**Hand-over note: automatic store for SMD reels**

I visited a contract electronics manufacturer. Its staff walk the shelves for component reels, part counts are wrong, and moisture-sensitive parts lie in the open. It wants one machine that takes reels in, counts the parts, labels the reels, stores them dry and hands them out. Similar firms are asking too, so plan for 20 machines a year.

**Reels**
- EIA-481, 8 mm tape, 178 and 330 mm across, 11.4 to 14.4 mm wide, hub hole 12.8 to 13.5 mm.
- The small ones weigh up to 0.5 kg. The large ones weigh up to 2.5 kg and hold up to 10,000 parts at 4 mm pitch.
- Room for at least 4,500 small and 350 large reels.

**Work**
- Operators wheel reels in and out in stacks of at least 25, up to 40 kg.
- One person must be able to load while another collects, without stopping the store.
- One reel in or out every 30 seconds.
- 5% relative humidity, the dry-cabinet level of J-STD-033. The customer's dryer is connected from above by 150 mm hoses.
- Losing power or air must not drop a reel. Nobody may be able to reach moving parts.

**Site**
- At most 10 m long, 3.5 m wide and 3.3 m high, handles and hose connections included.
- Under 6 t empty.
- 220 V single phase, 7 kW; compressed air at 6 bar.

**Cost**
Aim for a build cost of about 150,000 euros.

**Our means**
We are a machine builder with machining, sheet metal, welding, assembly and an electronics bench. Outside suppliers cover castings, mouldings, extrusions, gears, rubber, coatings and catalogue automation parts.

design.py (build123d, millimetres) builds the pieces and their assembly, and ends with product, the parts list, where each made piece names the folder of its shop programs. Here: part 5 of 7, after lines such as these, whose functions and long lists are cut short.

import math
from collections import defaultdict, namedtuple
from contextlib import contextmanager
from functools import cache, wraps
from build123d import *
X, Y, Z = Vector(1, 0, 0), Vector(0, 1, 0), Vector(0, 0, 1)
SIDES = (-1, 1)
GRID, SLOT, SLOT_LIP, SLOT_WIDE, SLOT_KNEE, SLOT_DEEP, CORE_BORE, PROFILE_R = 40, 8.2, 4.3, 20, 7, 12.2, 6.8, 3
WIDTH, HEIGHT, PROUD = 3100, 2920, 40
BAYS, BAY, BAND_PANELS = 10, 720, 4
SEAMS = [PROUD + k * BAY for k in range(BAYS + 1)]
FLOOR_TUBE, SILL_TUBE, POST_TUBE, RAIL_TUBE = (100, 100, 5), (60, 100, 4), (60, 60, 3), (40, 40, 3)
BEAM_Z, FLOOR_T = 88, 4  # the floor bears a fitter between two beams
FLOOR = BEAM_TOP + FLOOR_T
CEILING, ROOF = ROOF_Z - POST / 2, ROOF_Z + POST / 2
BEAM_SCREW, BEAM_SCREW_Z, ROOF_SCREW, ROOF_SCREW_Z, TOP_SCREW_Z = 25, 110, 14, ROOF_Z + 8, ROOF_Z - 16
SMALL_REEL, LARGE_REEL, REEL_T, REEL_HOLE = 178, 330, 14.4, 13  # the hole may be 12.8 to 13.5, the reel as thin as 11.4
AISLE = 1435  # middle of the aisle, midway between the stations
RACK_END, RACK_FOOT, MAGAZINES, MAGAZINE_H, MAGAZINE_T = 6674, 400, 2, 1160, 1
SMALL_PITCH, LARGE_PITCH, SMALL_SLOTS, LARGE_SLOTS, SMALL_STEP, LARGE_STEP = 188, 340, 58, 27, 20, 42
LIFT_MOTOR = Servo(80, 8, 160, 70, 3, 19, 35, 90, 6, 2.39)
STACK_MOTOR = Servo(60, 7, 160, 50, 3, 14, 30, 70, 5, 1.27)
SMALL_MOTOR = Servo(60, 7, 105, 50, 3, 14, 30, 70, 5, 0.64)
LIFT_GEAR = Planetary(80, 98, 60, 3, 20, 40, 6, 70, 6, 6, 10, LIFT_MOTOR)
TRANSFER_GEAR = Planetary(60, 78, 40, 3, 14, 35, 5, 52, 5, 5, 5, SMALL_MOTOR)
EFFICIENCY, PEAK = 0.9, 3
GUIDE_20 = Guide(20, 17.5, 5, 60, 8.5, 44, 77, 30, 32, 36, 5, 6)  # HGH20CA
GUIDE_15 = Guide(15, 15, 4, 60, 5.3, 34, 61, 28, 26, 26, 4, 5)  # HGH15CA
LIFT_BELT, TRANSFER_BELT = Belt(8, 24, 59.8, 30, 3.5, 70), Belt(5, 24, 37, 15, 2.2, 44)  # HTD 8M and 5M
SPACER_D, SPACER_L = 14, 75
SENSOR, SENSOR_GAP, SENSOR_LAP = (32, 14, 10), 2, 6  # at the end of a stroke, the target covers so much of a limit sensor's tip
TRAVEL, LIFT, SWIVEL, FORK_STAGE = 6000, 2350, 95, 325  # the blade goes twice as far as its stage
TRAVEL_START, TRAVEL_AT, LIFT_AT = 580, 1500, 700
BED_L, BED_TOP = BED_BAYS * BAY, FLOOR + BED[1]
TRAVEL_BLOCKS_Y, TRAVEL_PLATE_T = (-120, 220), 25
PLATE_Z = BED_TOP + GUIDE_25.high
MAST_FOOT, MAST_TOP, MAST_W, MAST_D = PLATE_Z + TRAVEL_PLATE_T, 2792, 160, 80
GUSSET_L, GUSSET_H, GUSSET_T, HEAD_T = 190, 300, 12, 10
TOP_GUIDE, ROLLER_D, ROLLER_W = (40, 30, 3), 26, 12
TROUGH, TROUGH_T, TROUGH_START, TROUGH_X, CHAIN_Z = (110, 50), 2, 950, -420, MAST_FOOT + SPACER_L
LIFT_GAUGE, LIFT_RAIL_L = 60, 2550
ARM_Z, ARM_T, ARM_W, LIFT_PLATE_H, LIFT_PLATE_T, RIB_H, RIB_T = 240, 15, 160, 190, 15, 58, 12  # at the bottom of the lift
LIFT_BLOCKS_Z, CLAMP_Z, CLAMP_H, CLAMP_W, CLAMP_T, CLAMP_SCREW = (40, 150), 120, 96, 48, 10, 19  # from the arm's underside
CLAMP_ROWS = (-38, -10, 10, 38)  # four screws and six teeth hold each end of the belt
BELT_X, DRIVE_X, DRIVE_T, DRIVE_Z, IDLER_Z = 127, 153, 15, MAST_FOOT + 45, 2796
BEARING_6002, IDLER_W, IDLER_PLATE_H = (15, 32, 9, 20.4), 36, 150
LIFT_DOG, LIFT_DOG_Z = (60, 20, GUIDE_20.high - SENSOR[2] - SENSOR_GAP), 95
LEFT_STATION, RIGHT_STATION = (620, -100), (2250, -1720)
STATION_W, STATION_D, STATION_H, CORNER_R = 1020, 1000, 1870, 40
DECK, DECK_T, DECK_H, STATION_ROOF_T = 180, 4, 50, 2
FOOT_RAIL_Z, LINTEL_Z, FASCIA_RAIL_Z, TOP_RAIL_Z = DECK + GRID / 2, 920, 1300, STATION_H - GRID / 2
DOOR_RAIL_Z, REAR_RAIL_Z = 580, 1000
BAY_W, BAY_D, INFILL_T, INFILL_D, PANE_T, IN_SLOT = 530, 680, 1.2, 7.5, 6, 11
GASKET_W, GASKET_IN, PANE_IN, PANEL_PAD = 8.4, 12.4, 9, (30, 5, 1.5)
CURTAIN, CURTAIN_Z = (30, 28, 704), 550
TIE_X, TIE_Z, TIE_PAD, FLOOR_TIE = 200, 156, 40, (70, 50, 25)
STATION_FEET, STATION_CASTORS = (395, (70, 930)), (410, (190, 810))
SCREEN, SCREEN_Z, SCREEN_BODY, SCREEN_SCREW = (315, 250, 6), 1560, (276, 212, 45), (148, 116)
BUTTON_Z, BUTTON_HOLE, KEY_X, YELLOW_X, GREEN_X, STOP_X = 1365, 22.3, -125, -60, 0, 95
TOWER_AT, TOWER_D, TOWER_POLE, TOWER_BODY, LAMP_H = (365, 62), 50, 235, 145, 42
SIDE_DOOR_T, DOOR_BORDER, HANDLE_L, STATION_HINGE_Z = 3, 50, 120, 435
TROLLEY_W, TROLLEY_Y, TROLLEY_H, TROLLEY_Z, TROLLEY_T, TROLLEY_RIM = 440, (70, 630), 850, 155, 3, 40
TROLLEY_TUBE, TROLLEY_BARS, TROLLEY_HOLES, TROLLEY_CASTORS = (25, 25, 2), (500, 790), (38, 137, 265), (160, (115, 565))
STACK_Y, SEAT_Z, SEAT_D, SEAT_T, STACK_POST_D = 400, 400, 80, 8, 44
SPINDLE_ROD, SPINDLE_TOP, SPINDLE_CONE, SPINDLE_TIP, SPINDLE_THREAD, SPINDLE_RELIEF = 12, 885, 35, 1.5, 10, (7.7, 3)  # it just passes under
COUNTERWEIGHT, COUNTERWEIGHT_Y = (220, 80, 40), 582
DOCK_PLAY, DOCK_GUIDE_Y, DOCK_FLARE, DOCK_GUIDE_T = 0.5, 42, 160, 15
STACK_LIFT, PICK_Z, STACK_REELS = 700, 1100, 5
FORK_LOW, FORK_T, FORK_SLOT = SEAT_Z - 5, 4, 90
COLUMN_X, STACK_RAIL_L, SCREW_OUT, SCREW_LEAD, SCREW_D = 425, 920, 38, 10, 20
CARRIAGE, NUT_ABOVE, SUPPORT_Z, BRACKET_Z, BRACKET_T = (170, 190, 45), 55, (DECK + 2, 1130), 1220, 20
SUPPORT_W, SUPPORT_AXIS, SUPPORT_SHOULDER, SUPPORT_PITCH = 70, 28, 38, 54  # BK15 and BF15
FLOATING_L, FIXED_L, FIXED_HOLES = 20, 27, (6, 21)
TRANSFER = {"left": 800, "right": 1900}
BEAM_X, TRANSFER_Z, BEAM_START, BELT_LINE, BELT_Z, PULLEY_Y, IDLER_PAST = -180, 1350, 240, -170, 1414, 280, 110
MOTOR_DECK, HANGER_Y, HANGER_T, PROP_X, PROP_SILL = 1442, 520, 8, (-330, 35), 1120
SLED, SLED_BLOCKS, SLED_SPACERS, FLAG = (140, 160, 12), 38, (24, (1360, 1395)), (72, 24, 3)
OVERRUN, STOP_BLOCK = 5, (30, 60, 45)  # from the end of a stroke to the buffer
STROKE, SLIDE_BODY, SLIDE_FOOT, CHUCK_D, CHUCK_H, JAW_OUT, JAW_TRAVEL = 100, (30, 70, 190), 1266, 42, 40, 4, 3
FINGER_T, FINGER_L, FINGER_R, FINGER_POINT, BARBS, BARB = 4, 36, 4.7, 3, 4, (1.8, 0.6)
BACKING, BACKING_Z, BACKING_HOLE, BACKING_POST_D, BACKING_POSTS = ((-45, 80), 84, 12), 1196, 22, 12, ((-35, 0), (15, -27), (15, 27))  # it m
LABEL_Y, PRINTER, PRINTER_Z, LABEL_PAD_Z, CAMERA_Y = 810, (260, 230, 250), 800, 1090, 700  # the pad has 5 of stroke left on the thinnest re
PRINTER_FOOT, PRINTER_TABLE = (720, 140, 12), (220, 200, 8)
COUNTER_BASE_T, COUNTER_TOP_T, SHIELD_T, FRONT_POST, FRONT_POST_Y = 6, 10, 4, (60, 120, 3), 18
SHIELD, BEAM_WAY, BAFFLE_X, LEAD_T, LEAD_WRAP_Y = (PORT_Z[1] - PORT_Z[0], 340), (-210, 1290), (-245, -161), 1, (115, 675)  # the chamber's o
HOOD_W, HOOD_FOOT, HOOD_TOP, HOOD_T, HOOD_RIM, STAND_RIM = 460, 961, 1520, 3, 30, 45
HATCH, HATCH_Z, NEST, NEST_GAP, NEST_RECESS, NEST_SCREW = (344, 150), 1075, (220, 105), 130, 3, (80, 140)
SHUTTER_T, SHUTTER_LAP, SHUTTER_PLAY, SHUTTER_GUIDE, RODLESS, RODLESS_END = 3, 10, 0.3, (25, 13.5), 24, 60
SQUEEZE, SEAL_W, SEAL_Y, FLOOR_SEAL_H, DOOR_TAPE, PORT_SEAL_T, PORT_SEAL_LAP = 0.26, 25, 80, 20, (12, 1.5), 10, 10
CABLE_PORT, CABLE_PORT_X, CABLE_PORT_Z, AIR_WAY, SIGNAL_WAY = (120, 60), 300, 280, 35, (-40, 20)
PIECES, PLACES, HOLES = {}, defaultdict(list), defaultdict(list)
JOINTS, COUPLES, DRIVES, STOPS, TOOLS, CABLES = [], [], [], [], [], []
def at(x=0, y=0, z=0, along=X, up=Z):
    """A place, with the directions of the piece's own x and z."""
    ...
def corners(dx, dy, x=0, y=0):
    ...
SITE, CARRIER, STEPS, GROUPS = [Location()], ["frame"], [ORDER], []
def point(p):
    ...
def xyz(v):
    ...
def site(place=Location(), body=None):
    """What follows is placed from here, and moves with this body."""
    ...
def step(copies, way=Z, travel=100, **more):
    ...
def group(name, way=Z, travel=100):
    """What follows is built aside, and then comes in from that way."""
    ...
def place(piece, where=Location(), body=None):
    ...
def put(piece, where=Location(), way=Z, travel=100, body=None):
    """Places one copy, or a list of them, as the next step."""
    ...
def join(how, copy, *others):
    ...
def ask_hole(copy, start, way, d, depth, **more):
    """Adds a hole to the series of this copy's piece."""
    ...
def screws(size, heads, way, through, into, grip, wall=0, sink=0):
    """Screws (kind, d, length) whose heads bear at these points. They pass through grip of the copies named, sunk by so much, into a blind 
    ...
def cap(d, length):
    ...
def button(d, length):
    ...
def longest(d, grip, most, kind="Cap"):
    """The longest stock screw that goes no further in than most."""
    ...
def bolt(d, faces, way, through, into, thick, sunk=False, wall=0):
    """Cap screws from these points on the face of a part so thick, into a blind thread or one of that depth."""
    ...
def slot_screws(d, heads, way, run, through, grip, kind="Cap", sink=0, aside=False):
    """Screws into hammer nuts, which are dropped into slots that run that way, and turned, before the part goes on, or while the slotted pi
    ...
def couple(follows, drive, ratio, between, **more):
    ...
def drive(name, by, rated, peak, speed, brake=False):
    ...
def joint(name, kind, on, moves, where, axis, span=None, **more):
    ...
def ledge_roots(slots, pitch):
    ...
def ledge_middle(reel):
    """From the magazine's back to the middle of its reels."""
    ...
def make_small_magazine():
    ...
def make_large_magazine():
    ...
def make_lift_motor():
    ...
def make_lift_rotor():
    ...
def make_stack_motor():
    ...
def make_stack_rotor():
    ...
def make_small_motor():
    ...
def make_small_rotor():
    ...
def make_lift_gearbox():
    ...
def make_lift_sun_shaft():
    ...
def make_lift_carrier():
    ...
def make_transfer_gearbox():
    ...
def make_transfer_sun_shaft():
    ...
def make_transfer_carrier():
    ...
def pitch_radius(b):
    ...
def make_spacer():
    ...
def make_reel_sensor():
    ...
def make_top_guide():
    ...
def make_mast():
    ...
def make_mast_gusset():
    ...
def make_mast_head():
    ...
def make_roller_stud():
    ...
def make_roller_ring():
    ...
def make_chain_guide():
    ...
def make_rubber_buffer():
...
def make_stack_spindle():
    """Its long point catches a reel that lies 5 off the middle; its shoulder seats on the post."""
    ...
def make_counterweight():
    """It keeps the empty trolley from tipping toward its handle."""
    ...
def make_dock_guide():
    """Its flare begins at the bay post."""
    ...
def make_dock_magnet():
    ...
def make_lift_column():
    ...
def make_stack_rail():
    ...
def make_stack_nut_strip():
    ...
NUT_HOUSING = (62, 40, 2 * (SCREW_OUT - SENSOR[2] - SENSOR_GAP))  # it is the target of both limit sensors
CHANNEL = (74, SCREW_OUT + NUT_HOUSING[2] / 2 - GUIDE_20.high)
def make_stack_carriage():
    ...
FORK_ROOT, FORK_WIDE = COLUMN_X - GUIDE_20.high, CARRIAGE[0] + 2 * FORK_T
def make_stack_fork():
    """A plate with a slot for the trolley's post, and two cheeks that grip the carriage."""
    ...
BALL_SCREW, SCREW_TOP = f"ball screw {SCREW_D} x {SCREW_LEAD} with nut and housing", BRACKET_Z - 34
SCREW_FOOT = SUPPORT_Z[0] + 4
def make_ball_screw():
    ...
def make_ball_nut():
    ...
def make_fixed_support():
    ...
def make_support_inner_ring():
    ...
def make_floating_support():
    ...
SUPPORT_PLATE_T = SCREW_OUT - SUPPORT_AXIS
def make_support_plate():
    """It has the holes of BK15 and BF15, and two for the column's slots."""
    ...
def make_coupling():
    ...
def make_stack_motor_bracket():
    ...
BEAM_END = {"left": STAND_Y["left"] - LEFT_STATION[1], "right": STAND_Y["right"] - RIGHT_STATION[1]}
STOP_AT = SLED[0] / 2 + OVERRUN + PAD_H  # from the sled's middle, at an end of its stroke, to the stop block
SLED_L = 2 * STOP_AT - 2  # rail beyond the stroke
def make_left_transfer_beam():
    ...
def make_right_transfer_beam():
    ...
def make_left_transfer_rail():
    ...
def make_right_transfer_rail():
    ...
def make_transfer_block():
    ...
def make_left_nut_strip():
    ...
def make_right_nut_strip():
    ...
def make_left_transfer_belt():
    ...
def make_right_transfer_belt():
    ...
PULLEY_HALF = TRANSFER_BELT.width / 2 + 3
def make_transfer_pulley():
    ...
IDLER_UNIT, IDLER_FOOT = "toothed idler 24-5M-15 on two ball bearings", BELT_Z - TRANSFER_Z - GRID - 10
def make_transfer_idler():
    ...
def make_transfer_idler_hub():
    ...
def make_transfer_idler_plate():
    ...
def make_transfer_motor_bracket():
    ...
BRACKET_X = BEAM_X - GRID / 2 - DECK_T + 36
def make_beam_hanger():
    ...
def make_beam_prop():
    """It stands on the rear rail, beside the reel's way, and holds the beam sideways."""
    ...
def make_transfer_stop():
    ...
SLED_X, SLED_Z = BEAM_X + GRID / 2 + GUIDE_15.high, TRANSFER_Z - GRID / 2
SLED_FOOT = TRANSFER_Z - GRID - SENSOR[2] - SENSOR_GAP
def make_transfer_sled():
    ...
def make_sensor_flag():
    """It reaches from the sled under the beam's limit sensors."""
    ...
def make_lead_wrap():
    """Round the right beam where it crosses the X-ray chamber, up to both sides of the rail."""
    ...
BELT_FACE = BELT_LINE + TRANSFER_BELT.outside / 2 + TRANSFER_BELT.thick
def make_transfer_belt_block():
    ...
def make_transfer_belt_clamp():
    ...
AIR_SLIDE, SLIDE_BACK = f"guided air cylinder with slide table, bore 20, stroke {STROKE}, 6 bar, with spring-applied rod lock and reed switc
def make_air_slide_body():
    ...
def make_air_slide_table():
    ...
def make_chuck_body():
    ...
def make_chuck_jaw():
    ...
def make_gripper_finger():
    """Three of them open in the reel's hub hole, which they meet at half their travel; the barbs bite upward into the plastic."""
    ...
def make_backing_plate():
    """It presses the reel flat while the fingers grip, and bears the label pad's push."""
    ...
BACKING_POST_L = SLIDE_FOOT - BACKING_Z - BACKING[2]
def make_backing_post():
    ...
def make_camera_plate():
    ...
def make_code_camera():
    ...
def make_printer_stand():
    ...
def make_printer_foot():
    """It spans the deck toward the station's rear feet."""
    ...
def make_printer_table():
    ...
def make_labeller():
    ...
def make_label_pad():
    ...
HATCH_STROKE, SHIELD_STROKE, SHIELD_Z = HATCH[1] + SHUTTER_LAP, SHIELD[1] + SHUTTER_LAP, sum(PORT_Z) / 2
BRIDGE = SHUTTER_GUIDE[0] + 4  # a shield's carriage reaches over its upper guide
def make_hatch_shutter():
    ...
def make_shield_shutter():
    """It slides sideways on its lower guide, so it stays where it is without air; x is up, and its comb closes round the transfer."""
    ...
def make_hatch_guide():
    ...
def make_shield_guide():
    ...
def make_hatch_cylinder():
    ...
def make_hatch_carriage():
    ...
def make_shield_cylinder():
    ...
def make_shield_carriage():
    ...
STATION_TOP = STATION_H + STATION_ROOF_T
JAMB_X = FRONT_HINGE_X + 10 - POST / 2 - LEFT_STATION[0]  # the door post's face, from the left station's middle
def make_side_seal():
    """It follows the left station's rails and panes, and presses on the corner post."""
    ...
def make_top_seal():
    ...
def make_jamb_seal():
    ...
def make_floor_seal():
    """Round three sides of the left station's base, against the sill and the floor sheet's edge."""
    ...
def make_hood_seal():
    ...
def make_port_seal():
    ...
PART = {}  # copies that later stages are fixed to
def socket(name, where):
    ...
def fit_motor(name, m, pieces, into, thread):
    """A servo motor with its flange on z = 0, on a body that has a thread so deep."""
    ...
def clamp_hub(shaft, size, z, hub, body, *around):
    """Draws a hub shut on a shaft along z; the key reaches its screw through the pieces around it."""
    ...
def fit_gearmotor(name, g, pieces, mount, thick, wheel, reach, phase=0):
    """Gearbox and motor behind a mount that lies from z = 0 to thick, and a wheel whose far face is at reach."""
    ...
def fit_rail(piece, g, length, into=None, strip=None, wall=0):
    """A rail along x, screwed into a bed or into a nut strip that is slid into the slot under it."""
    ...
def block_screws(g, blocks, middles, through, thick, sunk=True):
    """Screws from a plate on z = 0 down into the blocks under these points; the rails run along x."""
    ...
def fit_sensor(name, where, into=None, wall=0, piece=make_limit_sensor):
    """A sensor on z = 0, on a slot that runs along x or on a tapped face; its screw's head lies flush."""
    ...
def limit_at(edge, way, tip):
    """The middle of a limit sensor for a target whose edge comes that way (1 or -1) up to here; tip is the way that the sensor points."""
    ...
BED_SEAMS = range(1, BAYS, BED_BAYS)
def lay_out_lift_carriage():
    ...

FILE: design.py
def lay_out_mast(deck):
    mid, half, cores = MAST_D / 2, MAST_W / 2, corners(LIFT_GAUGE, GRID / 2, 0, MAST_D / 2)
    mast = put(make_mast, at(0, mid, MAST_FOOT))
    bolt(8, [(x, y, PLATE_Z) for x, y in cores + corners(GRID / 2, GRID / 2, 0, mid)], Z, [deck], mast, TRAVEL_PLATE_T, True, 25)
    for side in SIDES:
        gusset = put(make_mast_gusset, at(side * (half + GUSSET_T / 2) - GUSSET_T / 2, 0, MAST_FOOT, Y, X), X * side, 40)
        slot_screws(6, [(side * (half + GUSSET_T), y, MAST_FOOT + z) for y, z in corners(GRID / 2, 70, mid, 190)], X * -side, Z, [gusset], GUSSET_T, "Button")
        bolt(6, [(side * (half + GUSSET_T / 2), y, PLATE_Z) for y in (mid, 110, 170)], Z, [deck], gusset, TRAVEL_PLATE_T, True)
        with site(at(side * LIFT_GAUGE, 0, MAST_FOOT + 8, Z, -Y)):
            fit_rail(make_lift_rail, GUIDE_20, LIFT_RAIL_L, strip=(make_mast_nut_strip, 1, 20))
    with group("lift drive"), site(at(DRIVE_X + DRIVE_T, mid, DRIVE_Z, -Y, -X)):
        mount = put(make_lift_drive_plate)
        motor, pulley, gearing = fit_gearmotor("lift", LIFT_GEAR, (make_lift_gearbox, make_lift_sun_shaft, make_lift_carrier, make_lift_motor, make_lift_rotor),
                                               mount, DRIVE_T, make_lift_pulley, LIFT_BELT_OUT + IDLER_W / 2)
    bolt(8, [(DRIVE_X + DRIVE_T / 2, mid + dy, PLATE_Z) for dy in (-40, 40)], Z, [deck], mount, TRAVEL_PLATE_T, 10)
    with site(at(half, mid, IDLER_Z, Y, X)):
        with group("idler", Z, 40):
            carrier = put(make_idler_plate)
            put(make_idler_axle, at(0, 0, GUSSET_T))
            with site(at(0, 0, GUSSET_T + IDLER_SHOULDER)):
                with group("idler pulley", Z, 60):
                    idler = put(make_idler_pulley, body="lift idler")
                    for z, way in ((0, -Z), (IDLER_W - BEARING_6002[2], Z)):
                        outer = place(make_bearing_outer_ring, at(0, 0, z), "lift idler")
                        step([place(make_bearing_inner_ring, at(0, 0, z)), outer], way, 20)
                        join("press", outer, idler)
                        if not z:
                            put(make_idler_spacer, at(0, 0, BEARING_6002[2]))
                put(make_idler_cap, at(0, 0, IDLER_W))
                bolt(8, [(0, 0, IDLER_W + 4)], -Z, [], carrier, IDLER_W + 4 + IDLER_SHOULDER, wall=GUSSET_T)
                joint("lift idler", "hinge", "travel", "lift idler", (0, 0, IDLER_W / 2), -Z)
        slot_screws(6, [(x, y, 5) for x, y in corners(GRID / 2, 25, 0, -78)], -Z, Y, [carrier], 5, sink=GUSSET_T - 5)
    put(make_rubber_buffer, at(0, -GUIDE_20.high - LIFT_PLATE_T / 2, MAST_FOOT))
    ask_hole(deck, (0, -GUIDE_20.high - LIFT_PLATE_T / 2, MAST_FOOT), -Z, 6, 12, tap=True, blind=True)
    with site(at(0, 0, ARM_Z + LIFT_AT), "lift"):
        face, holder = lay_out_lift_carriage()
    belt = place(make_lift_belt, at(BELT_X, mid, DRIVE_Z, Z, X))
    STEPS[-1].append({"put": [belt], "in_place": "threaded"})
    with site(at(BELT_X, BELT_FRONT + LIFT_BELT.thick, ARM_Z + LIFT_AT + CLAMP_Z, -X, Y), "lift"):
        clamp = put(make_lift_belt_clamp, way=-X, travel=80)
        bolt(4, [(s * CLAMP_SCREW, y, CLAMP_T) for s in SIDES for y in CLAMP_ROWS], -Z, [clamp], holder, CLAMP_T + LIFT_BELT.thick)
    head = put(make_mast_head, at(0, 0, MAST_TOP))
    bolt(8, [(x, y, MAST_TOP + HEAD_T) for x, y in cores], -Z, [head], mast, HEAD_T, wall=25)
    top_pad = put(make_rubber_buffer, at(0, -GUIDE_20.high - LIFT_PLATE_T / 2, MAST_TOP, X, -Z), -Z, 30)
    ask_hole(head, (0, -GUIDE_20.high - LIFT_PLATE_T / 2, MAST_TOP), Z, 6, HEAD_T, tap=True)
    for side, name in zip(SIDES, ("left top roller", "right top roller")):
        with site(at(side * (TOP_GUIDE[0] + ROLLER_D + 0.2) / 2, -15, MAST_TOP + HEAD_T)):
            step([place(make_roller_stud), place(make_roller_ring, at(0, 0, 12.1), name)], Z, 30)
            ask_hole(head, (0, 0, 0), -Z, 10, HEAD_T, tap=True)
            joint(name, "hinge", "travel", name, (0, 0, 18), Z)
    with site(at(-half, mid, 1100, -Y, -X)):
        guide = put(make_chain_guide)
        slot_screws(5, [(GRID / 2, y, TROUGH_T) for y in (-400, 0, 400)], -Z, Y, [guide], TROUGH_T, "Button")
    for name, way, height in (("lift bottom limit", -1, 0), ("lift top limit", 1, LIFT)):
        fit_sensor(name, at(-way * GRID / 2, 0, limit_at(ARM_Z + height + LIFT_DOG_Z + way * LIFT_DOG[1] / 2, way, 1), Z, -Y))
    fit_board("crane board", at(0, MAST_D, 700, -X, Y))
    joint("lift", "slide", "travel", "lift", (0, -GUIDE_20.high, ARM_Z + LIFT_AT), Z, (-LIFT_AT, LIFT - LIFT_AT))
    couple("lift shaft", "lift", math.degrees(1 / pitch_radius(LIFT_BELT)), (pulley, holder), belt=belt)
    couple("lift idler", "lift shaft", 1, (idler, pulley), belt=belt)
    gearing()
    force = LIFT_MOTOR.torque * LIFT_GEAR.ratio * EFFICIENCY * 1000 / pitch_radius(LIFT_BELT)
    drive("lift", motor, force, PEAK * force, 900, True)
    STOPS.append({"joint": "lift", "at": LIFT - LIFT_AT, "between": [face, top_pad]})


def hang_top_guide():
    for k in BED_SEAMS:
        guide = put(make_top_guide, at(AISLE, SEAMS[k], CEILING - TOP_GUIDE[1] / 2, -X, Y), Y if k == 1 else -Z, BED_L if k == 1 else 100)
        ys = (ROOF_SCREW, BAY, 2 * BAY, BED_L - ROOF_SCREW)
        screws(cap(6, 10), [(AISLE, SEAMS[k] + y, CEILING - TOP_GUIDE[2]) for y in ys], Z, [guide], [PART["roof"][k + n] for n in range(4)], TOP_GUIDE[2], POST_TUBE[2], TOP_GUIDE[1])


def stock_racks():
    """A few reels, in slots named by side, column, magazine and ledge."""
    for piece, rack, d, pitch, columns in ((make_small_reel, make_small_magazine, SMALL_REEL, SMALL_STEP, (2, 7, 13)), (make_large_reel, make_large_magazine, LARGE_REEL, LARGE_STEP, (2,))):
        for side in SIDES:
            for column in columns:
                holder = PART[rack.piece, side][column * MAGAZINES + 1]
                where = PLACES[rack.piece][int(holder.rpartition("-")[2]) - 1]
                ledges = [y + MAGAZINE_T / 2 for y in ledge_roots(5, pitch)[2:]]
                for copy in put(piece, [where * at(0, y, ledge_middle(d), X, Y) for y in ledges], X * -side, d + 50):
                    join("rests", copy, holder)


# ---------------------------------------------------------------- layout: stations

CONNECTOR, KEY_HOLE = button(8, 20), 6


def rail_between(piece, start, run, length, ends, way=Z, travel=100):
    """A rail with a screw in each core end; the heads slide down the slots of the posts named, and a key reaches them through a hole."""
    with group(piece.piece.lower(), way, travel):
        rail = put(piece, at(*start, X if abs(run.X) < 0.5 else Y, run))
        for (post, deep), end, inward in zip(ends, (Vector(start), Vector(start) + run * length), (run, -run)):
            if post:
                connect(rail, post, end, inward, deep)
    return rail


def connect(rail, post, end, inward, deep=GRID):
    screws(CONNECTOR, [end - inward * SLOT_LIP], inward, [], rail, SLOT_LIP, 20)
    if post is not True:
        ask_hole(post, end - inward * SLOT_LIP, -inward, KEY_HOLE, deep - SLOT_LIP)


def level_feet(spots, z, t):
    """Feet whose two nuts grip a plate."""
    with group("feet", -Z, 140):
        put(make_station_foot, [at(*p) for p in spots])
        put(make_foot_nut, [at(*p, z - 14.8) for p in spots], Z, 120)
    put(make_foot_nut, [at(*p, z + t) for p in spots], Z, 100)


def fit_castors(name, pieces, size, spots, z, under, t):
    forks = []
    for n, (x, y) in enumerate(spots):
        body, axle = f"{name} {n + 1}", Vector(x, y + CASTOR_TRAIL, z + size[0] / 2 - size[1])
        rolling = pieces[0] is make_trolley_castor
        forks.append(place(pieces[0], at(x, y, z)))
        step([forks[-1], place(pieces[1], at(*(axle - X * size[2] / 2), Y, X), body if rolling else None)], -Z)
        if rolling:
            joint(body, "hinge", CARRIER[-1], body, axle, X)
    screws(longest(6, 3 + t, 3, "Button"), [(x + s * CASTOR_SCREW, y + s * CASTOR_SCREW, z - 3) for s in SIDES for x, y in spots], Z, [forks * 2], under, 3, t)


def padded(piece, span, z0, z1, where):
    """A panel with a pad on each upright rim and on its top."""
    x, y, z = span / 2 + IN_SLOT, between(z0, z1) / 2, INFILL_D - PANEL_PAD[1] / 2
    with site(where):
        panel = put(piece)
        join("glue", panel, *[put(make_panel_pad, at(*rim, z, Z.cross(way), way), way, 10) for rim, way in (((-x, 0), -X), ((x, 0), X), ((0, y), Y))])
    return panel


def glaze(pane, channel, where):
    with group("window", Z, STATION_H):
        put(pane, where)
        STEPS[-1].append({"put": [place(channel, where)], "in_place": "wound"})


def lay_out_front(posts):
    half, mid, drop = FRONT_SPAN / 2, GRID / 2, STATION_H
    ends, flat = [(post, 2 * GRID) for post in posts], mid - INFILL_D / 2
    with group("bay frame", Z, drop):
        lintel = rail_between(make_front_rail, (-half, mid, LINTEL_Z), X, FRONT_SPAN, ends)
        legs = []
        for side, post in zip(SIDES, posts):
            x = side * (BAY_W + GRID) / 2
            with group("bay post", X * side, NARROW_W + 2 * GRID):
                legs.append(put(make_bay_post, at(x, mid, DECK, X * side)))
                connect(legs[-1], True, Vector(x, mid, LINTEL_Z - mid), -Z)
            with group("panel", -Z, 800):
                padded(make_narrow_panel, NARROW_W, FOOT_RAIL_Z, LINTEL_Z, at(side * (half - NARROW_W / 2), flat, seated(FOOT_RAIL_Z, LINTEL_Z), -X, Y))
            rail_between(make_short_rail, (side * (BAY_W / 2 + GRID), mid, FOOT_RAIL_Z), X * side, NARROW_W, [(legs[-1], GRID), (post, 2 * GRID)], -Z, 60)
    glaze(make_front_window, make_front_gasket, at(0, mid - PANE_T / 2, (LINTEL_Z + FASCIA_RAIL_Z) / 2, -X, Y))
    rail_between(make_front_rail, (-half, mid, FASCIA_RAIL_Z), X, FRONT_SPAN, ends, Z, drop)
    return legs


def lay_out_fascia(name):
    flat = (GRID - INFILL_D) / 2
    with group("fascia", Z, STATION_H - FASCIA_RAIL_Z + 50):
        fascia = padded(make_fascia, FRONT_SPAN, FASCIA_RAIL_Z, TOP_RAIL_Z, at(0, flat, seated(FASCIA_RAIL_Z, TOP_RAIL_Z), -X, Y))
        with site(at(0, flat, 0, X, -Y)):
            screen = put(make_touch_screen, at(0, SCREEN_Z))
            screws(button(4, 5), [(x, y, -INFILL_T) for x, y in corners(*SCREEN_SCREW, 0, SCREEN_Z)], Z, [fascia], screen, INFILL_T, SCREEN[2] - 1.5)
            put(make_stop_guard, at(STOP_X, BUTTON_Z))
            operators = ((make_key_switch, KEY_X, 0), (make_yellow_button, YELLOW_X, 0), (make_green_button, GREEN_X, 0), (make_emergency_stop, STOP_X, 2))
            step([place(piece, at(x, BUTTON_Z, z)) for piece, x, z in operators], Z, 60)
            put(make_ring_nut, [at(x, BUTTON_Z, -INFILL_T - 6) for _, x, _ in operators], -Z, 60)
            socket(name + " screen", at(60, SCREEN_Z, -SCREEN_BODY[2], X, -Z))
            for piece, x, z in operators:
                socket(f"{name} {piece.piece.lower()}", at(x, BUTTON_Z, z - 42, X, -Z))


def fit_light_curtain(name, side):
    """Behind a bay post, looking across the bay: the stack lift is 255 further in."""
    with site(at(side * (BAY_W + GRID) / 2, GRID, CURTAIN_Z, X * -side, Y)):
        bar = put(make_light_curtain, way=Z, travel=30)
        slot_screws(5, [(0, s * (CURTAIN[2] / 2 - 30), 10) for s in SIDES], -Z, Y, [bar], 10, sink=CURTAIN[1] - 10)
        socket(name, at(0, -side * (CURTAIN[2] / 2 - 60), CURTAIN[1]))


def lay_out_station_doors(side):
    middle, out = (2 * GRID + STATION_D - GRID) / 2, X * side
    catch = put(make_door_catch, at(side * (STATION_W - GRID) / 2, middle, TOP_RAIL_Z - GRID / 2, Y, -Z), -Z, 40)
    slot_screws(5, [(side * (STATION_W - GRID) / 2, middle + dy, TOP_RAIL_Z - GRID / 2 - 20) for dy in (-20, 20)], Z, Y, [catch], 20, sink=6)
    socket(f"door catch {side}", at(side * (STATION_W / 2 - GRID + 3), middle, TOP_RAIL_Z - GRID / 2 - 13, Y, -out))
    for along, where in ((Y, "front"), (-Y, "rear")):
        name, hinge = f"{'left' if side < 0 else 'right'} {where} station door", Vector(side * STATION_W / 2, middle - along.Y * (SIDE_SPAN / 2 - 1))
        centre, grip = (hinge + along * u for u in (2 + LEAF_W / 2, 2 + LEAF_W - DOOR_BORDER / 2))
        with group("station door", out, 60):
            with site(body=name):
                leaf = put(make_station_door, at(*(centre - out * SIDE_DOOR_T + Z * LEAF_Z), along, out))
                join("glue", put(make_door_pane, at(*(centre - out * SIDE_DOOR_T + Z * LEAF_Z), along, -out), -out), leaf)  # structural tape
                handle = put(make_door_handle, at(*(grip + Z * LEAF_Z), Z, out), out)
                screws(button(5, 12), [grip - out * SIDE_DOOR_T + Z * (LEAF_Z + s * HANDLE_L / 2) for s in SIDES], out, [leaf], handle, SIDE_DOOR_T, 12)
            heights = [LEAF_Z + s * STATION_HINGE_Z for s in SIDES]
            fixed, moving = [], []
            for z in heights:
                fixed.append(place(make_fixed_hinge_leaf, at(*(hinge + Z * z), along, out)))
                moving.append(place(make_moving_hinge_leaf, at(*(hinge + Z * z), along, out), name))
                step([fixed[-1], moving[-1]], out, 30)
            with site(body=name):
                screws(button(5, 8), [hinge + along * 22 + out * 5 + Z * (z + dz) for dz in (-14, 14) for z in heights], -out, [moving * 2], leaf, 5, SIDE_DOOR_T)
        slot_screws(5, [hinge - along * (GRID / 2 + 1) + out * 5 + Z * (z + dz) for dz in (-14, 14) for z in heights], -out, Z, [fixed * 2], 5, "Button")
        joint(name, "hinge", "frame", name, hinge + out * (KNUCKLE_D / 2 + 1) + Z * LEAF_Z, along.cross(out), (0, 170 if where == "front" else 165), holds_by=[catch, leaf])

def lay_out_stack_lift(name):
    """In the column's place: x along the station's depth, y up, z toward the trolley."""
    g, body, screw = GUIDE_20, name + " stack lift", name + " stack rotor"
    up = PICK_Z - STACK_REELS * REEL_T - FORK_LOW
    column = put(make_lift_column, at(0, DECK, -GRID / 2, X, Y))
    for side in SIDES:
        with site(at(side * LIFT_GAUGE, DECK + 4, 0, Y)):
            fit_rail(make_stack_rail, g, STACK_RAIL_L, strip=(make_stack_nut_strip, -1, 20))
    middle = FORK_LOW + up - FORK_T - 1 - CARRIAGE[1] / 2
    holes, seats = ([SUPPORT_Z[0] + FLOATING_L / 2], [SUPPORT_Z[1] + z for z in FIXED_HOLES]), []
    for y, *_ in holes:
        seats.append(put(make_support_plate, at(0, y), Z, 30))
        slot_screws(6, [(s * GRID / 2, y + 38, SUPPORT_PLATE_T) for s in SIDES], -Z, Y, seats[-1:], SUPPORT_PLATE_T, "Button")
    for end, way, height in (("bottom", -1, 0), ("top", 1, STACK_LIFT)):
        edge = middle + NUT_ABOVE - up + height + way * NUT_HOUSING[1] / 2
        fit_sensor(f"{name} stack {end} limit", at(-way * GRID / 2, limit_at(edge, way, -1), 0, -Y))
    middles, blocks = [(middle + dy, s * LIFT_GAUGE) for dy in (-55, 55) for s in SIDES], []
    for pair in (middles[:2], middles[2:]):
        blocks += put(make_lift_block, [at(-x, y, 0, Y) for y, x in pair], Y, 300, body)
    axis = at(0, 0, SCREW_OUT, -X, Y)
    with group("ball screw", Z, 60), site(axis):
        shaft, nut = place(make_ball_screw, at(0, 0, SCREW_FOOT), screw), place(make_ball_nut, at(0, 0, middle + NUT_ABOVE), body)
        step([shaft, nut])
        supports = [put(make_floating_support, at(0, 0, SUPPORT_Z[0]), -Z, 40), place(make_fixed_support, at(0, 0, SUPPORT_Z[1]))]
        inner = place(make_support_inner_ring, at(0, 0, SUPPORT_Z[1]), screw)
        step([supports[1], inner], Z, 80)
        coupling = put(make_coupling, at(0, 0, SCREW_TOP - 16), Z, 40, screw)
        join("press", inner, shaft)
    for support, seat, ys in zip(supports, seats, holes):
        faces = [(s * SUPPORT_PITCH / 2, y, SUPPORT_PLATE_T + SUPPORT_SHOULDER) for s in SIDES for y in ys]
        bolt(6, faces, -Z, [support], seat, SUPPORT_SHOULDER, True, SUPPORT_PLATE_T)
    bracket = put(make_stack_motor_bracket, axis * at(0, 0, BRACKET_Z - BRACKET_T), Y, 60)
    slot_screws(6, [(s * LIFT_GAUGE, BRACKET_Z - BRACKET_T / 2, 15) for s in SIDES], -Z, Y, [bracket], 15)
    with site(axis * at(0, 0, BRACKET_Z, -X, -Z)):
        motor = fit_motor(name + " stack", STACK_MOTOR, (make_stack_motor, make_stack_rotor), bracket, BRACKET_T)
    with site(axis):
        for gripped, z in ((shaft, SCREW_TOP - 8), (motor[1], SCREW_TOP + 8)):
            clamp_hub(gripped, STACK_MOTOR.shaft, z, coupling, screw)
    with site(body=body):
        carriage = put(make_stack_carriage, at(0, middle, g.high))
        with site(at(0, 0, g.high, Y)):
            block_screws(g, blocks, middles, carriage, CARRIAGE[2])
        web = CARRIAGE[2] - CHANNEL[1]
        bolt(6, [(x, y, g.high + CARRIAGE[2]) for x, y in corners(24, 12, 0, middle + NUT_ABOVE)], -Z, [carriage], nut, web, wall=12)
        fork = put(make_stack_fork, at(0, FORK_LOW + up - FORK_T, COLUMN_X, -Z, Y), Z, 80)
        for side in SIDES:
            bolt(8, [(side * FORK_WIDE / 2, middle + dy, g.high + CARRIAGE[2] / 2) for dy in (55, -5)], X * -side, [fork], carriage, FORK_T)
    joint(body, "slide", "frame", body, (0, middle, g.high), Y, (-up, STACK_LIFT - up))
    couple(screw, body, 360 / SCREW_LEAD, (shaft, nut), unit=True)
    force = STACK_MOTOR.torque * 2000 * math.pi / SCREW_LEAD * EFFICIENCY
    drive(body, motor, force, PEAK * force, 150, True)
    fit_valves(name + " valves", at(0, 1490, 0))
    fit_board(name + " board", at(0, 1680, 0))
    return column, fork


def lay_out_gripper(name, sled):
    body = name + " stroke"
    with group("gripper", X, 60), site(at(0, STACK_Y, SLIDE_FOOT)):
        slide, table = place(make_air_slide_body), place(make_air_slide_table, body=body)
        step([slide, table])
        with site(body=body):
            chuck = place(make_chuck_body)
            turns = [Rot(0, 0, 120 * k) * at(0, 0, -CHUCK_H) for k in range(3)]
            jaws = [place(make_chuck_jaw, turn, f"{name} jaw {k + 1}") for k, turn in enumerate(turns)]
            step([chuck, *jaws], -Z)
            bolt(3, [(15 * math.cos(a), 15 * math.sin(a), -CHUCK_H) for a in map(math.radians, (60, 180, 300))], Z, [chuck], table, CHUCK_H, 6, 8)
        for k, (jaw, turn) in enumerate(zip(jaws, turns)):
            with site(turn, f"{name} jaw {k + 1}"):
                finger = put(make_gripper_finger, at(0, FINGER_T / 2, -JAW_OUT, X, -Y), -Z, 20)
                screws(cap(2, 12), [(x, 0, -JAW_OUT - 8) for x in (9, 15.5)], Z, [finger], jaw, 8, 6)
                joint(CARRIER[-1], "slide", body, CARRIER[-1], (12, 0, 0), X, (0, JAW_TRAVEL))
                drive(CARRIER[-1], (chuck, jaw), 40, 45, 30)
        with site(body=body):
            put(make_backing_post, [at(x, y, -BACKING_POST_L) for x, y in BACKING_POSTS], -Z, 40)
            backing = put(make_backing_plate, at(0, 0, BACKING_Z - SLIDE_FOOT), -Z, 40)
            bolt(6, [(x, y, BACKING_Z - SLIDE_FOOT) for x, y in BACKING_POSTS], Z, [backing], table, SLIDE_FOOT - BACKING_Z, 9, 12)
        socket(name + " slide air", at(SLIDE_BACK, 0, SLIDE_BODY[2], Y, -X))
        socket(name + " chuck feed", at(SLIDE_BACK + SLIDE_BODY[0] / 2, SLIDE_BODY[1] / 2, SLIDE_BODY[2], X, Y))
        with site(body=body):
            socket(name + " chuck air", at(CHUCK_D / 2, 0, -14, Y, X))
        TOOLS.append({"on": chuck, "at": xyz(point((0, 0, -CHUCK_H - JAW_OUT - FINGER_L))), "payload_kg": 3})
    spots = [(STACK_Y + s * SLED_SPACERS[0], z) for s in SIDES for z in SLED_SPACERS[1]]
    put(make_spacer, [at(SLED_X + SLED[2], y, z, Y, X) for y, z in spots[:2]], -Y)
    put(make_spacer, [at(SLED_X + SLED[2], y, z, Y, X) for y, z in spots[2:]], Y)
    bolt(6, [(SLED_X, y, z) for y, z in spots], X, [sled], slide, SLED[2] + SPACER_L, True, 12)
    joint(body, "slide", name + " transfer", body, (0, STACK_Y, SLIDE_FOOT), -Z, (0, STROKE))
    drive(body, (slide, table), 180, 188, 300, True)


def lay_out_transfer(name):
    g, body, stroke = GUIDE_15, name + " transfer", TRANSFER[name]
    pieces = {"left": (make_left_transfer_beam, make_left_transfer_rail, make_left_nut_strip, make_left_transfer_belt),
              "right": (make_right_transfer_beam, make_right_transfer_rail, make_right_nut_strip, make_right_transfer_belt)}[name]
    back, top, idler_y = BEAM_X - GRID / 2, TRANSFER_Z + GRID, STACK_Y + stroke + IDLER_PAST
    beam = put(pieces[0], at(BEAM_X, BEAM_START, TRANSFER_Z, -X, Y))
    if name == "right":
        join("glue", put(make_lead_wrap, at(BEAM_X, STATION_D + LEAD_WRAP_Y[0], TRANSFER_Z, -X, Y), Y, BEAM_END[name] - STATION_D), beam)
    with site(at(BEAM_X + GRID / 2, STACK_Y - SLED_L / 2, SLED_Z, Y, X)):
        fit_rail(pieces[1], g, stroke + SLED_L, strip=(pieces[2], -1, STACK_Y - BEAM_START))
    middles = [(STACK_Y + dy, SLED_Z) for dy in (SLED_BLOCKS, -SLED_BLOCKS)]
    blocks = [put(make_transfer_block, at(BEAM_X + GRID / 2, y, z, Y, X), -Y, 200, body) for y, z in middles]
    with site(body=body):
        with group("sled", X, 40):
            sled = put(make_transfer_sled, at(SLED_X, STACK_Y, SLED_Z, Y, X))
            lay_out_gripper(name, sled)
        with site(at(SLED_X, 0, 0, Y, X)):
            block_screws(g, blocks, middles, sled, SLED[2])
    with group("transfer drive", Z, 60):
        bracket = put(make_transfer_motor_bracket, at(BRACKET_X, PULLEY_Y, MOTOR_DECK - DECK_T))
        with site(at(BELT_LINE, PULLEY_Y, MOTOR_DECK, -Y, -Z)):
            motor, pulley, gearing = fit_gearmotor(body, TRANSFER_GEAR, (make_transfer_gearbox, make_transfer_sun_shaft, make_transfer_carrier, make_small_motor, make_small_rotor),
                                                   bracket, DECK_T, make_transfer_pulley, MOTOR_DECK - BELT_Z + PULLEY_HALF)
    slot_screws(6, [(back - DECK_T, y, z) for y, z in corners(22, GRID / 2, PULLEY_Y, TRANSFER_Z)], X, Y, [bracket], DECK_T)
    shoe = put(make_transfer_idler_plate, at(BEAM_X, idler_y, top))
    slot_screws(6, [(BEAM_X, idler_y - dy, top + 4) for dy in (35, 60)], -Z, Y, [shoe], 4, sink=6)
    with site(at(BELT_LINE, idler_y, top + 10)):
        idler = place(make_transfer_idler, body=body + " idler")
        step([place(make_transfer_idler_hub), idler], Z, 30)
        high = IDLER_FOOT + PULLEY_HALF + 2.1
        bolt(6, [(0, 0, high)], -Z, [], shoe, high, wall=10)
        joint(body + " idler", "hinge", "frame", body + " idler", (0, 0, IDLER_FOOT), -Z)
    belt = place(pieces[3], at(BELT_LINE, PULLEY_Y, BELT_Z, Y))
    STEPS[-1].append({"put": [belt], "in_place": "threaded"})
    with site(at(BELT_FACE, STACK_Y, BELT_Z, Y, X), body):
        holder, clamp = put(make_transfer_belt_block, way=Y), put(make_transfer_belt_clamp, at(0, 0, -TRANSFER_BELT.thick, X, -Z), Y)
        thick = SLED_X + SLED[2] - BELT_FACE
        bolt(4, [(x, y, thick) for x, y in corners(10, 12.5)], -Z, [sled, holder], clamp, thick + TRANSFER_BELT.thick, wall=8)
    for end, way, reach in (("home", -1, 0), ("end", 1, stroke)):
        face, y = STACK_Y + reach + way * STOP_AT, STACK_Y + reach + way * (STOP_AT + STOP_BLOCK[0] / 2)
        fit_sensor(f"{body} {end} limit", at(BEAM_X, limit_at(STACK_Y + reach + way * FLAG[1] / 2, way, 1), TRANSFER_Z - GRID, Y, -Z))
        with group("transfer stop", X, 60):
            stop = put(make_transfer_stop, at(BEAM_X + GRID / 2, y, TRANSFER_Z, Y * way, X))
            buffer = put(make_rubber_buffer, at(SLED_X + SLED[2] / 2, face, TRANSFER_Z, X, Y * -way), Y * -way, 20)
            ask_hole(stop, (SLED_X + SLED[2] / 2, face, TRANSFER_Z), Y * way, 6, STOP_BLOCK[0], tap=True)
        slot_screws(6, [(BEAM_X + GRID / 2 + STOP_BLOCK[2], y, TRANSFER_Z + s * GRID / 2) for s in SIDES], -X, Y, [stop], STOP_BLOCK[2])
        STOPS.append({"joint": body, "at": reach + way * OVERRUN, "between": [sled, buffer]})
    with site(body=body):
        flag = put(make_sensor_flag, at(SLED_X + SLED[2], STACK_Y, SLED_FOOT - FLAG[2]), -Z, 20)
        bolt(4, [(SLED_X + SLED[2] / 2, STACK_Y + s * FLAG[1] / 4, SLED_FOOT - FLAG[2]) for s in SIDES], Z, [flag], sled, FLAG[2])
    joint(body, "slide", "frame", body, (SLED_X, STACK_Y, SLED_Z), Y, (-OVERRUN, stroke + OVERRUN))
    couple(body + " shaft", body, -math.degrees(1 / pitch_radius(TRANSFER_BELT)), (pulley, holder), belt=belt)
    couple(body + " idler", body + " shaft", 1, (idler, pulley), belt=belt)
    gearing()
    force = SMALL_MOTOR.torque * TRANSFER_GEAR.ratio * EFFICIENCY * 1000 / pitch_radius(TRANSFER_BELT)
    drive(body, motor, force, PEAK * force, 800)
    PART[name, "beam"] = beam


def lay_out_station(name):
    x, mid, drop, glazed = STATION_W / 2, GRID / 2, STATION_H, name == "left"
    base = put(make_station_base, at(0, 0, DECK - DECK_T))
    level_feet([(s * STATION_FEET[0], y) for s in SIDES for y in STATION_FEET[1]], DECK - DECK_T, DECK_T)
    fit_castors(name + " castor", (make_station_castor, make_station_wheel), STATION_WHEEL, [(s * STATION_CASTORS[0], y) for s in SIDES for y in STATION_CASTORS[1]], DECK - DECK_T, base, DECK_T)
    front = [put(make_left_corner_post, at(-x, 0, DECK)), put(make_right_corner_post, at(x, 0, DECK, Y))]
    rear = put(make_rear_post, [at(s * (x - mid), STATION_D - mid, DECK, X if s < 0 else Y) for s in SIDES])
    cores = [(post, s * u, v) for s, f, r in zip(SIDES, front, rear) for post, u, v in ((f, x - GRID - mid, mid), (f, x - mid, GRID + mid), (r, x - mid, STATION_D - mid))]
    legs = lay_out_front(front)
    lay_out_fascia(name)
    with group("stack lift", Z, drop), site(at(COLUMN_X, STACK_Y, 0, -Y, -X)):
        column, fork = lay_out_stack_lift(name)
    cores += [(column, COLUMN_X + mid, STACK_Y + s * LIFT_GAUGE) for s in SIDES]
    below = cores + [(leg, s * (BAY_W + GRID) / 2, mid) for s, leg in zip(SIDES, legs)]
    screws(cap(8, 20), [(u, v, DECK - DECK_T) for _, u, v in below], Z, [base], [post for post, *_ in below], DECK_T, 20)
    for side in SIDES:
        guide = put(make_dock_guide, at(0, 0, DECK + DOCK_GUIDE_T * (side < 0), X * side, Z * side))
        screws(cap(6, 20), [(side * (BAY_W / 2 + 16), y, DECK + DOCK_GUIDE_T) for y in (110, TROLLEY_Y[1] - 60)], -Z, [guide], base, DOCK_GUIDE_T, DECK_T)
        fit_light_curtain(f"{name} curtain {side}", side)
    PART[name, "magnet"] = magnet = put(make_dock_magnet, at(0, TROLLEY_Y[1], DECK))
    screws(cap(6, 14), [(dx, TROLLEY_Y[1] + 78, DECK + 8) for dx in (-22, 22)], -Z, [magnet], base, 8, DECK_T)
    socket(name + " magnet", at(0, TROLLEY_Y[1] + 30, DECK + 22))
    fit_plug_box(name + " box", at(350, 640, DECK, -Y), base, DECK_T)
    for copy in [put(make_large_reel, at(0, STACK_Y, PICK_Z - k * REEL_T, X if k % 2 else -X), Z, 30, name + " stack lift") for k in range(STACK_REELS, 0, -1)]:
        join("rests", copy, fork)
        fork = copy
    ends, flat = [(post, GRID) for post in rear], STATION_D - mid - INFILL_D / 2
    for z, panel, above in ((FOOT_RAIL_Z, make_lower_rear_panel, REAR_RAIL_Z), (REAR_RAIL_Z, make_upper_rear_panel, TOP_RAIL_Z)):
        rail_between(make_rear_rail, (-REAR_SPAN / 2, STATION_D - mid, z), X, REAR_SPAN, ends, Z, drop)
        if z == REAR_RAIL_Z:
            prop = fit_beam_prop(name)
            if name == "right":
                lay_out_labeller(base)
            with group("transfer", Z, 800):
                lay_out_transfer(name)
            slot_screws(6, [(BEAM_X - mid - DECK_T, STATION_D - 2 * GRID, TRANSFER_Z + s * mid) for s in SIDES], X, Y, [prop], DECK_T, aside=True)
        with group("panel", Z, drop):
            PART[name, panel] = padded(panel, REAR_SPAN, z, above, at(0, flat + INFILL_D, seated(z, above), X, -Y))
    with group("top frame", Z, 100):
        rail_between(make_front_rail, (-FRONT_SPAN / 2, mid, TOP_RAIL_Z), X, FRONT_SPAN, [(post, 2 * GRID) for post in front])
        rail_between(make_hanger_rail, (BEAM_X, GRID, TOP_RAIL_Z), Y, STATION_D - 2 * GRID, [(True, 0)] * 2, -X, FRONT_SPAN / 2)
        rail_between(make_rear_rail, (-REAR_SPAN / 2, STATION_D - mid, TOP_RAIL_Z), X, REAR_SPAN, ends, X, REAR_SPAN)
    lay_out_camera(name)
    hanger = put(make_beam_hanger, at(BEAM_X - mid, HANGER_Y, 0, -Y, -X), -X, 30)
    spots = ((-24, TOP_RAIL_Z), (24, TOP_RAIL_Z), (0, TRANSFER_Z + mid), (0, TRANSFER_Z - mid))
    slot_screws(6, [(BEAM_X - mid - HANGER_T, HANGER_Y + dy, z) for dy, z in spots], X, Y, [hanger], HANGER_T)
    for side, f, r in zip(SIDES, front, rear):
        middle, out = (STATION_D + GRID) / 2, X * side
        levels = (FOOT_RAIL_Z, LINTEL_Z if glazed else DOOR_RAIL_Z, TOP_RAIL_Z)
        for z, above, panes in zip(levels, (*levels[1:], None), ((make_lower_side_window, make_lower_side_gasket), (make_upper_side_window, make_upper_side_gasket), None)):
            PART[name, side, z] = rail_between(make_side_rail, (side * (x - mid), 2 * GRID, z), Y, SIDE_SPAN, [(f, 2 * GRID), (r, GRID)], Z, drop)
            if glazed and side < 0 and panes:
                glaze(*panes, at(side * (x - mid + PANE_T / 2), middle, (z + above) / 2, Y * -side, -out))
            if not glazed and z == FOOT_RAIL_Z:
                with group("panel", Z, drop):
                    padded(make_side_panel, SIDE_SPAN, z, above, at(side * (x - mid + INFILL_D / 2), middle, seated(z, above), Y * -side, -out))
        if not glazed:
            lay_out_station_doors(side)
        elif side > 0:
            pane = put(make_service_pane, at(x, 0, 0, Y, X), X, 30)
            slot_screws(5, [(x + PANE_T, y, z) for y in (GRID + mid, STATION_D - mid) for z in (300, 780, 1260, 1740)], -X, Z, [pane], PANE_T, "Button")
            slot_screws(5, [(x + PANE_T, middle, z) for z in levels], -X, Y, [pane], PANE_T, "Button")
    with group("station roof", Z, 60), site(at(0, 0, STATION_H)):
        roof = put(make_station_roof)
        with site(at(*TOWER_AT, STATION_ROOF_T)):
            lamps = [place(piece, at(0, 0, TOWER_POLE + TOWER_BODY + k * LAMP_H)) for k, piece in enumerate((make_amber_lamp, make_green_lamp, make_red_lamp))]
            step([place(make_tower_body), *lamps], Z, 40)
            put(make_foot_nut, at(0, 0, -STATION_ROOF_T - 14.8), -Z, 30)
            socket(name + " tower", at(0, 0, -22, X, -Z))
    screws(button(8, 16), [(u, v, STATION_H + STATION_ROOF_T) for _, u, v in cores], -Z, [roof], [post for post, *_ in cores], STATION_ROOF_T, 20)
    PART[name, "base"], PART[name, "roof"] = base, roof


def fit_beam_prop(name):
    """It also carries the sensor that stops the stack lift with the top reel at the pick level."""
    face = STATION_D - GRID - DECK_T
    prop = put(make_beam_prop, at(0, face + DECK_T, 0, X, -Y), -Y, 30)
    slot_screws(6, [(x, face, REAR_RAIL_Z) for x in (PROP_X[0] + 25, sum(PROP_X) / 2, PROP_X[1] - 25)], Y, X, [prop], DECK_T)
    fit_sensor(name + " stack top", at(SENSOR[0] / 2 - SENSOR_LAP, face, PICK_Z, -X, -Y), prop, DECK_T + 0.5, make_reel_sensor)
    return prop


def lay_out_camera(name):
    under = TOP_RAIL_Z - GRID / 2 - DECK_T
    with group("camera", -Z, 40):
        holder = put(make_camera_plate, at(0, CAMERA_Y, under))
        camera = put(make_code_camera, at(0, CAMERA_Y, under, X, -Z), -Z)
        bolt(4, [(dx, CAMERA_Y, under + DECK_T) for dx in (-20, 20)], -Z, [holder], camera, DECK_T, wall=8)
    slot_screws(6, [(BEAM_X, CAMERA_Y + dy, under) for dy in (-35, 35)], Z, Y, [holder], DECK_T)
    socket(name + " camera", at(30, CAMERA_Y, under - 28, Y, X))


def lay_out_labeller(base):
    under = PRINTER_Z - PRINTER_TABLE[2]
    with group("labeller", Z, STATION_H):
        foot = put(make_printer_foot, at(0, LABEL_Y, DECK))
        stand = put(make_printer_stand, at(0, LABEL_Y, DECK + PRINTER_FOOT[2]))
        table = put(make_printer_table, at(0, LABEL_Y, under))
        join("weld", stand, foot, table)
        printer, pad = place(make_labeller, at(0, LABEL_Y, PRINTER_Z)), place(make_label_pad, at(0, LABEL_Y, PRINTER_Z), "label pad")
        step([printer, pad])
        bolt(6, [(u, v, under) for u, v in corners(90, 80, 0, LABEL_Y)], Z, [table], printer, PRINTER_TABLE[2], wall=14)
    spots = corners(PRINTER_FOOT[0] / 2 - 30, PRINTER_FOOT[1] / 2 - 20, 0, LABEL_Y)
    screws(cap(8, 16), [(u, v, DECK + PRINTER_FOOT[2]) for u, v in spots], -Z, [foot], base, PRINTER_FOOT[2], DECK_T)
    joint("label pad", "slide", "frame", "label pad", (45, LABEL_Y, PRINTER_Z + PRINTER[2]), Z, (0, STROKE))
    drive("label pad", (printer, pad), 60, 66, 300)
    socket("labeller", at(PRINTER[0] / 2, LABEL_Y + 40, PRINTER_Z + 60, Y, X))


def lay_out_trolley(name):
    body, face = name + " trolley", TROLLEY_Y[0] + TROLLEY_T
    y, foot = face + BAR / 2, TROLLEY_TOP + TROLLEY_T
    with site(body=body), group("trolley", -Y, 700):
        deck = put(make_trolley_deck, at(0, sum(TROLLEY_Y) / 2, TROLLEY_Z))
        fit_castors(name + " trolley wheel", (make_trolley_castor, make_trolley_wheel), TROLLEY_WHEEL, [(s * TROLLEY_CASTORS[0], v) for s in SIDES for v in TROLLEY_CASTORS[1]], TROLLEY_Z, deck, TROLLEY_T)
        with group("trolley end", Z, 60):
            uprights = put(make_trolley_upright, [at(s * UPRIGHT_X, y, foot) for s in SIDES])
            bars = put(make_trolley_bar, [at(-BAR_L / 2, y, z, Y, X) for z in (*TROLLEY_BARS, TROLLEY_H - BAR / 2)], -Y)
            bars.append(put(make_trolley_foot_bar, at(-BAR_L / 2, y, foot + BAR / 2, Y, X), -Y))
            gussets = put(make_trolley_gusset, [at(s * BAR_L / 2, y + s * TROLLEY_T / 2, TROLLEY_BARS[1] - BAR / 2, X * -s, Y * -s) for s in SIDES], -Y)
            for upright, gusset in zip(uprights, gussets):
                join("weld", upright, *bars, gusset)
                join("weld", gusset, bars[1])
            panel = put(make_trolley_end_panel, at(0, face + BAR, 0, -X, Y), Y)
            screws(button(4, 30), [(s * UPRIGHT_X, face, z) for z in (260, 410, 560, 730) for s in SIDES], Y, [uprights * 4], panel, BAR, 2)
        screws(button(5, 8), [(u, TROLLEY_Y[0], foot + BAR / 2 + 2) for u in (-165, -55, 55, 165)], Y, [deck], bars[-1], TROLLEY_T, TROLLEY_TUBE[2])
        weight = put(make_counterweight, at(0, COUNTERWEIGHT_Y, TROLLEY_TOP))
        bolt(8, [(dx, COUNTERWEIGHT_Y, TROLLEY_Z) for dx in (-50, 50)], Z, [deck], weight, TROLLEY_T)
        with site(at(0, STACK_Y)):
            post = put(make_stack_post, at(0, 0, TROLLEY_TOP))
            bolt(6, [(dx, 0, TROLLEY_Z) for dx in (-13, 13)], Z, [deck], post, TROLLEY_T)
            seat = put(make_stack_seat, at(0, 0, SEAT_Z - SEAT_T))
            screws(("Sunk", 4, 16), [(dx, 0, SEAT_Z) for dx in (-15, 15)], -Z, [seat], post, SEAT_T)
            put(make_stack_spindle, at(0, 0, SEAT_Z - SEAT_T - SPINDLE_IN), Z, 40)
            ask_hole(post, (0, 0, SEAT_Z - SEAT_T), -Z, SPINDLE_THREAD, SPINDLE_IN + 4, tap=True, blind=True)
    joint(body, "slide", "frame", body, (0, STACK_Y, DECK), -Y, (0, 700), comes_out=True, lifts_off=True, holds_by=[PART[name, "magnet"], deck])
    STOPS.append({"joint": body, "at": 0, "between": [deck, PART[name, "magnet"]]})


def seal_left_station():
    """Foam round the station, where it stands in the dry room's corner, and toward its nest's hood."""
    roof, base, face, y = PART["left", "roof"], PART["left", "base"], STATION_D - (GRID - INFILL_D) / 2, SEAL_Y - LEFT_STATION[1]
    join("glue", put(make_floor_seal, at(0, 0, FLOOR - FLOOR_SEAL_H), -Z, 60), base)
    join("glue", put(make_side_seal, at(0, y + SEAL_W, 0, X, -Y), -X, 60), PART["left", -1, LINTEL_Z])
    join("glue", put(make_top_seal, at(0, y, STATION_TOP), Z, 40), roof)
    join("glue", put(make_hood_seal, at(0, face, 0, -X, Y), Z, 600), PART["left", make_upper_rear_panel])
    join("glue", put(make_port_seal, at(CABLE_PORT_X, face + PORT_SEAL_T, CABLE_PORT_Z, X, -Y), Y, 40), PART["left", make_lower_rear_panel])


def fit_station(name):
    """It is levelled, pushed in, and screwed to the cabinet's floor or to the counter; only then is its beam's end made fast."""
    with site(at(*STATIONS[name])):
        ties = PART["tie pads"]
        if name == "left":
            spots = [(s * TIE_X + 18, STATION_D + FLOOR_TIE[1] / 2) for s in SIDES]
            ties = put(make_floor_tie, [at(x, y, FLOOR) for x, y in spots], Z, 40)
            bolt(8, [(x + 18, y + 5, FLOOR + FLOOR_TIE[2]) for x, y in spots], -Z, [ties], PART["sheets"][0], FLOOR_TIE[2], wall=FLOOR_T + 1.5)
            jamb = put(make_jamb_seal, at(JAMB_X, SEAL_Y - LEFT_STATION[1], FLOOR), -X, 60)
            join("glue", jamb, PART["door_posts"][0][0])
        with group("station", -Y, 2600):
            lay_out_station(name)
            if name == "left":
                seal_left_station()
        screws(cap(8, 16), [(s * TIE_X, STATION_D - DECK_T, TIE_Z) for s in SIDES], Y, [PART[name, "base"]], ties, DECK_T, 0 if name == "left" else FRONT_POST_Y - SHIELD_T)
        screws(cap(8, 20), [(BEAM_X, BEAM_END[name] + HOOD_T, TRANSFER_Z + s * GRID / 2) for s in SIDES], -Y, [], PART[name, "beam"], HOOD_T, 20)
        STEPS[-1][-1] = {"put": STEPS[-1][-1]["put"], "path": [[0, 56, 0], [0, 0, HEIGHT]]}
        lay_out_trolley(name)


STATIONS = {"left": LEFT_STATION, "right": RIGHT_STATION}


# ---------------------------------------------------------------- layout: shutters, nests and counter

SHUTTERS = {"hatch": (make_hatch_shutter, make_hatch_guide, make_hatch_cylinder, make_hatch_carriage, HATCH, HATCH_STROKE, 0),
            "shield": (make_shield_shutter, make_shield_guide, make_shield_cylinder, make_shield_carriage, SHIELD, SHIELD_STROKE, BRIDGE)}


def fit_shutter(name, kind, wall, t, sense=1, opened=0):
    """Over a window at the origin, on a wall whose face is z = 0; it opens along y, that way."""
    leaf, guide, barrel, carriage, (w, h), stroke, bridge = SHUTTERS[kind]
    x, middle, y, top = w / 2 + (SHUTTER_GUIDE[0] if bridge else SHUTTER_LAP) + RODLESS / 2 + 3, sense * stroke / 2, sense * stroke * opened, SHUTTER_PLAY + SHUTTER_T
    with group("shutter", Z, 50):
        barrel, carriage = place(barrel, at(x, middle)), place(carriage, at(x, y), name)
        step([barrel, carriage])
        with site(body=name):
            leaf = put(leaf, at(0, y, SHUTTER_PLAY if sense > 0 else top, X, Z * sense), -Z, 20)
            screws(cap(4, 8), [(x - RODLESS / 2 - bridge - 17, y + dy, top + 5) for dy in (-22, 22)], -Z, [carriage], leaf, 5, SHUTTER_T, 1)
    screws(cap(5, 20), [(x, middle + s * (stroke / 2 + RODLESS_END - 12), 20 - t) for s in SIDES], -Z, [barrel], wall, 20 - t, t, RODLESS - 20 + t)
    for side, way, travel in ((-1, Z, 30), (1, Y * sense, h + stroke + 50))[:2 if bridge else 1]:
        strip = put(guide, at(side * w / 2, middle, 0, X * -side, Y * side), way, travel)
        screws(button(4, 16), [(side * (w / 2 + 18), middle + k * (h + stroke - 20) / 2, SHUTTER_GUIDE[1]) for k in (-1, 0, 1)], -Z, [strip], wall, SHUTTER_GUIDE[1], t)
    joint(name, "slide", "frame", name, (x, y, RODLESS / 2), Y * sense, (-stroke * opened, stroke * (1 - opened)))
    drive(name, (barrel, carriage), 110, 120, 500)
    socket(name, at(x + RODLESS / 2, middle + (stroke / 2 + 40) * (sense if bridge else -1), RODLESS / 2, Y, X))
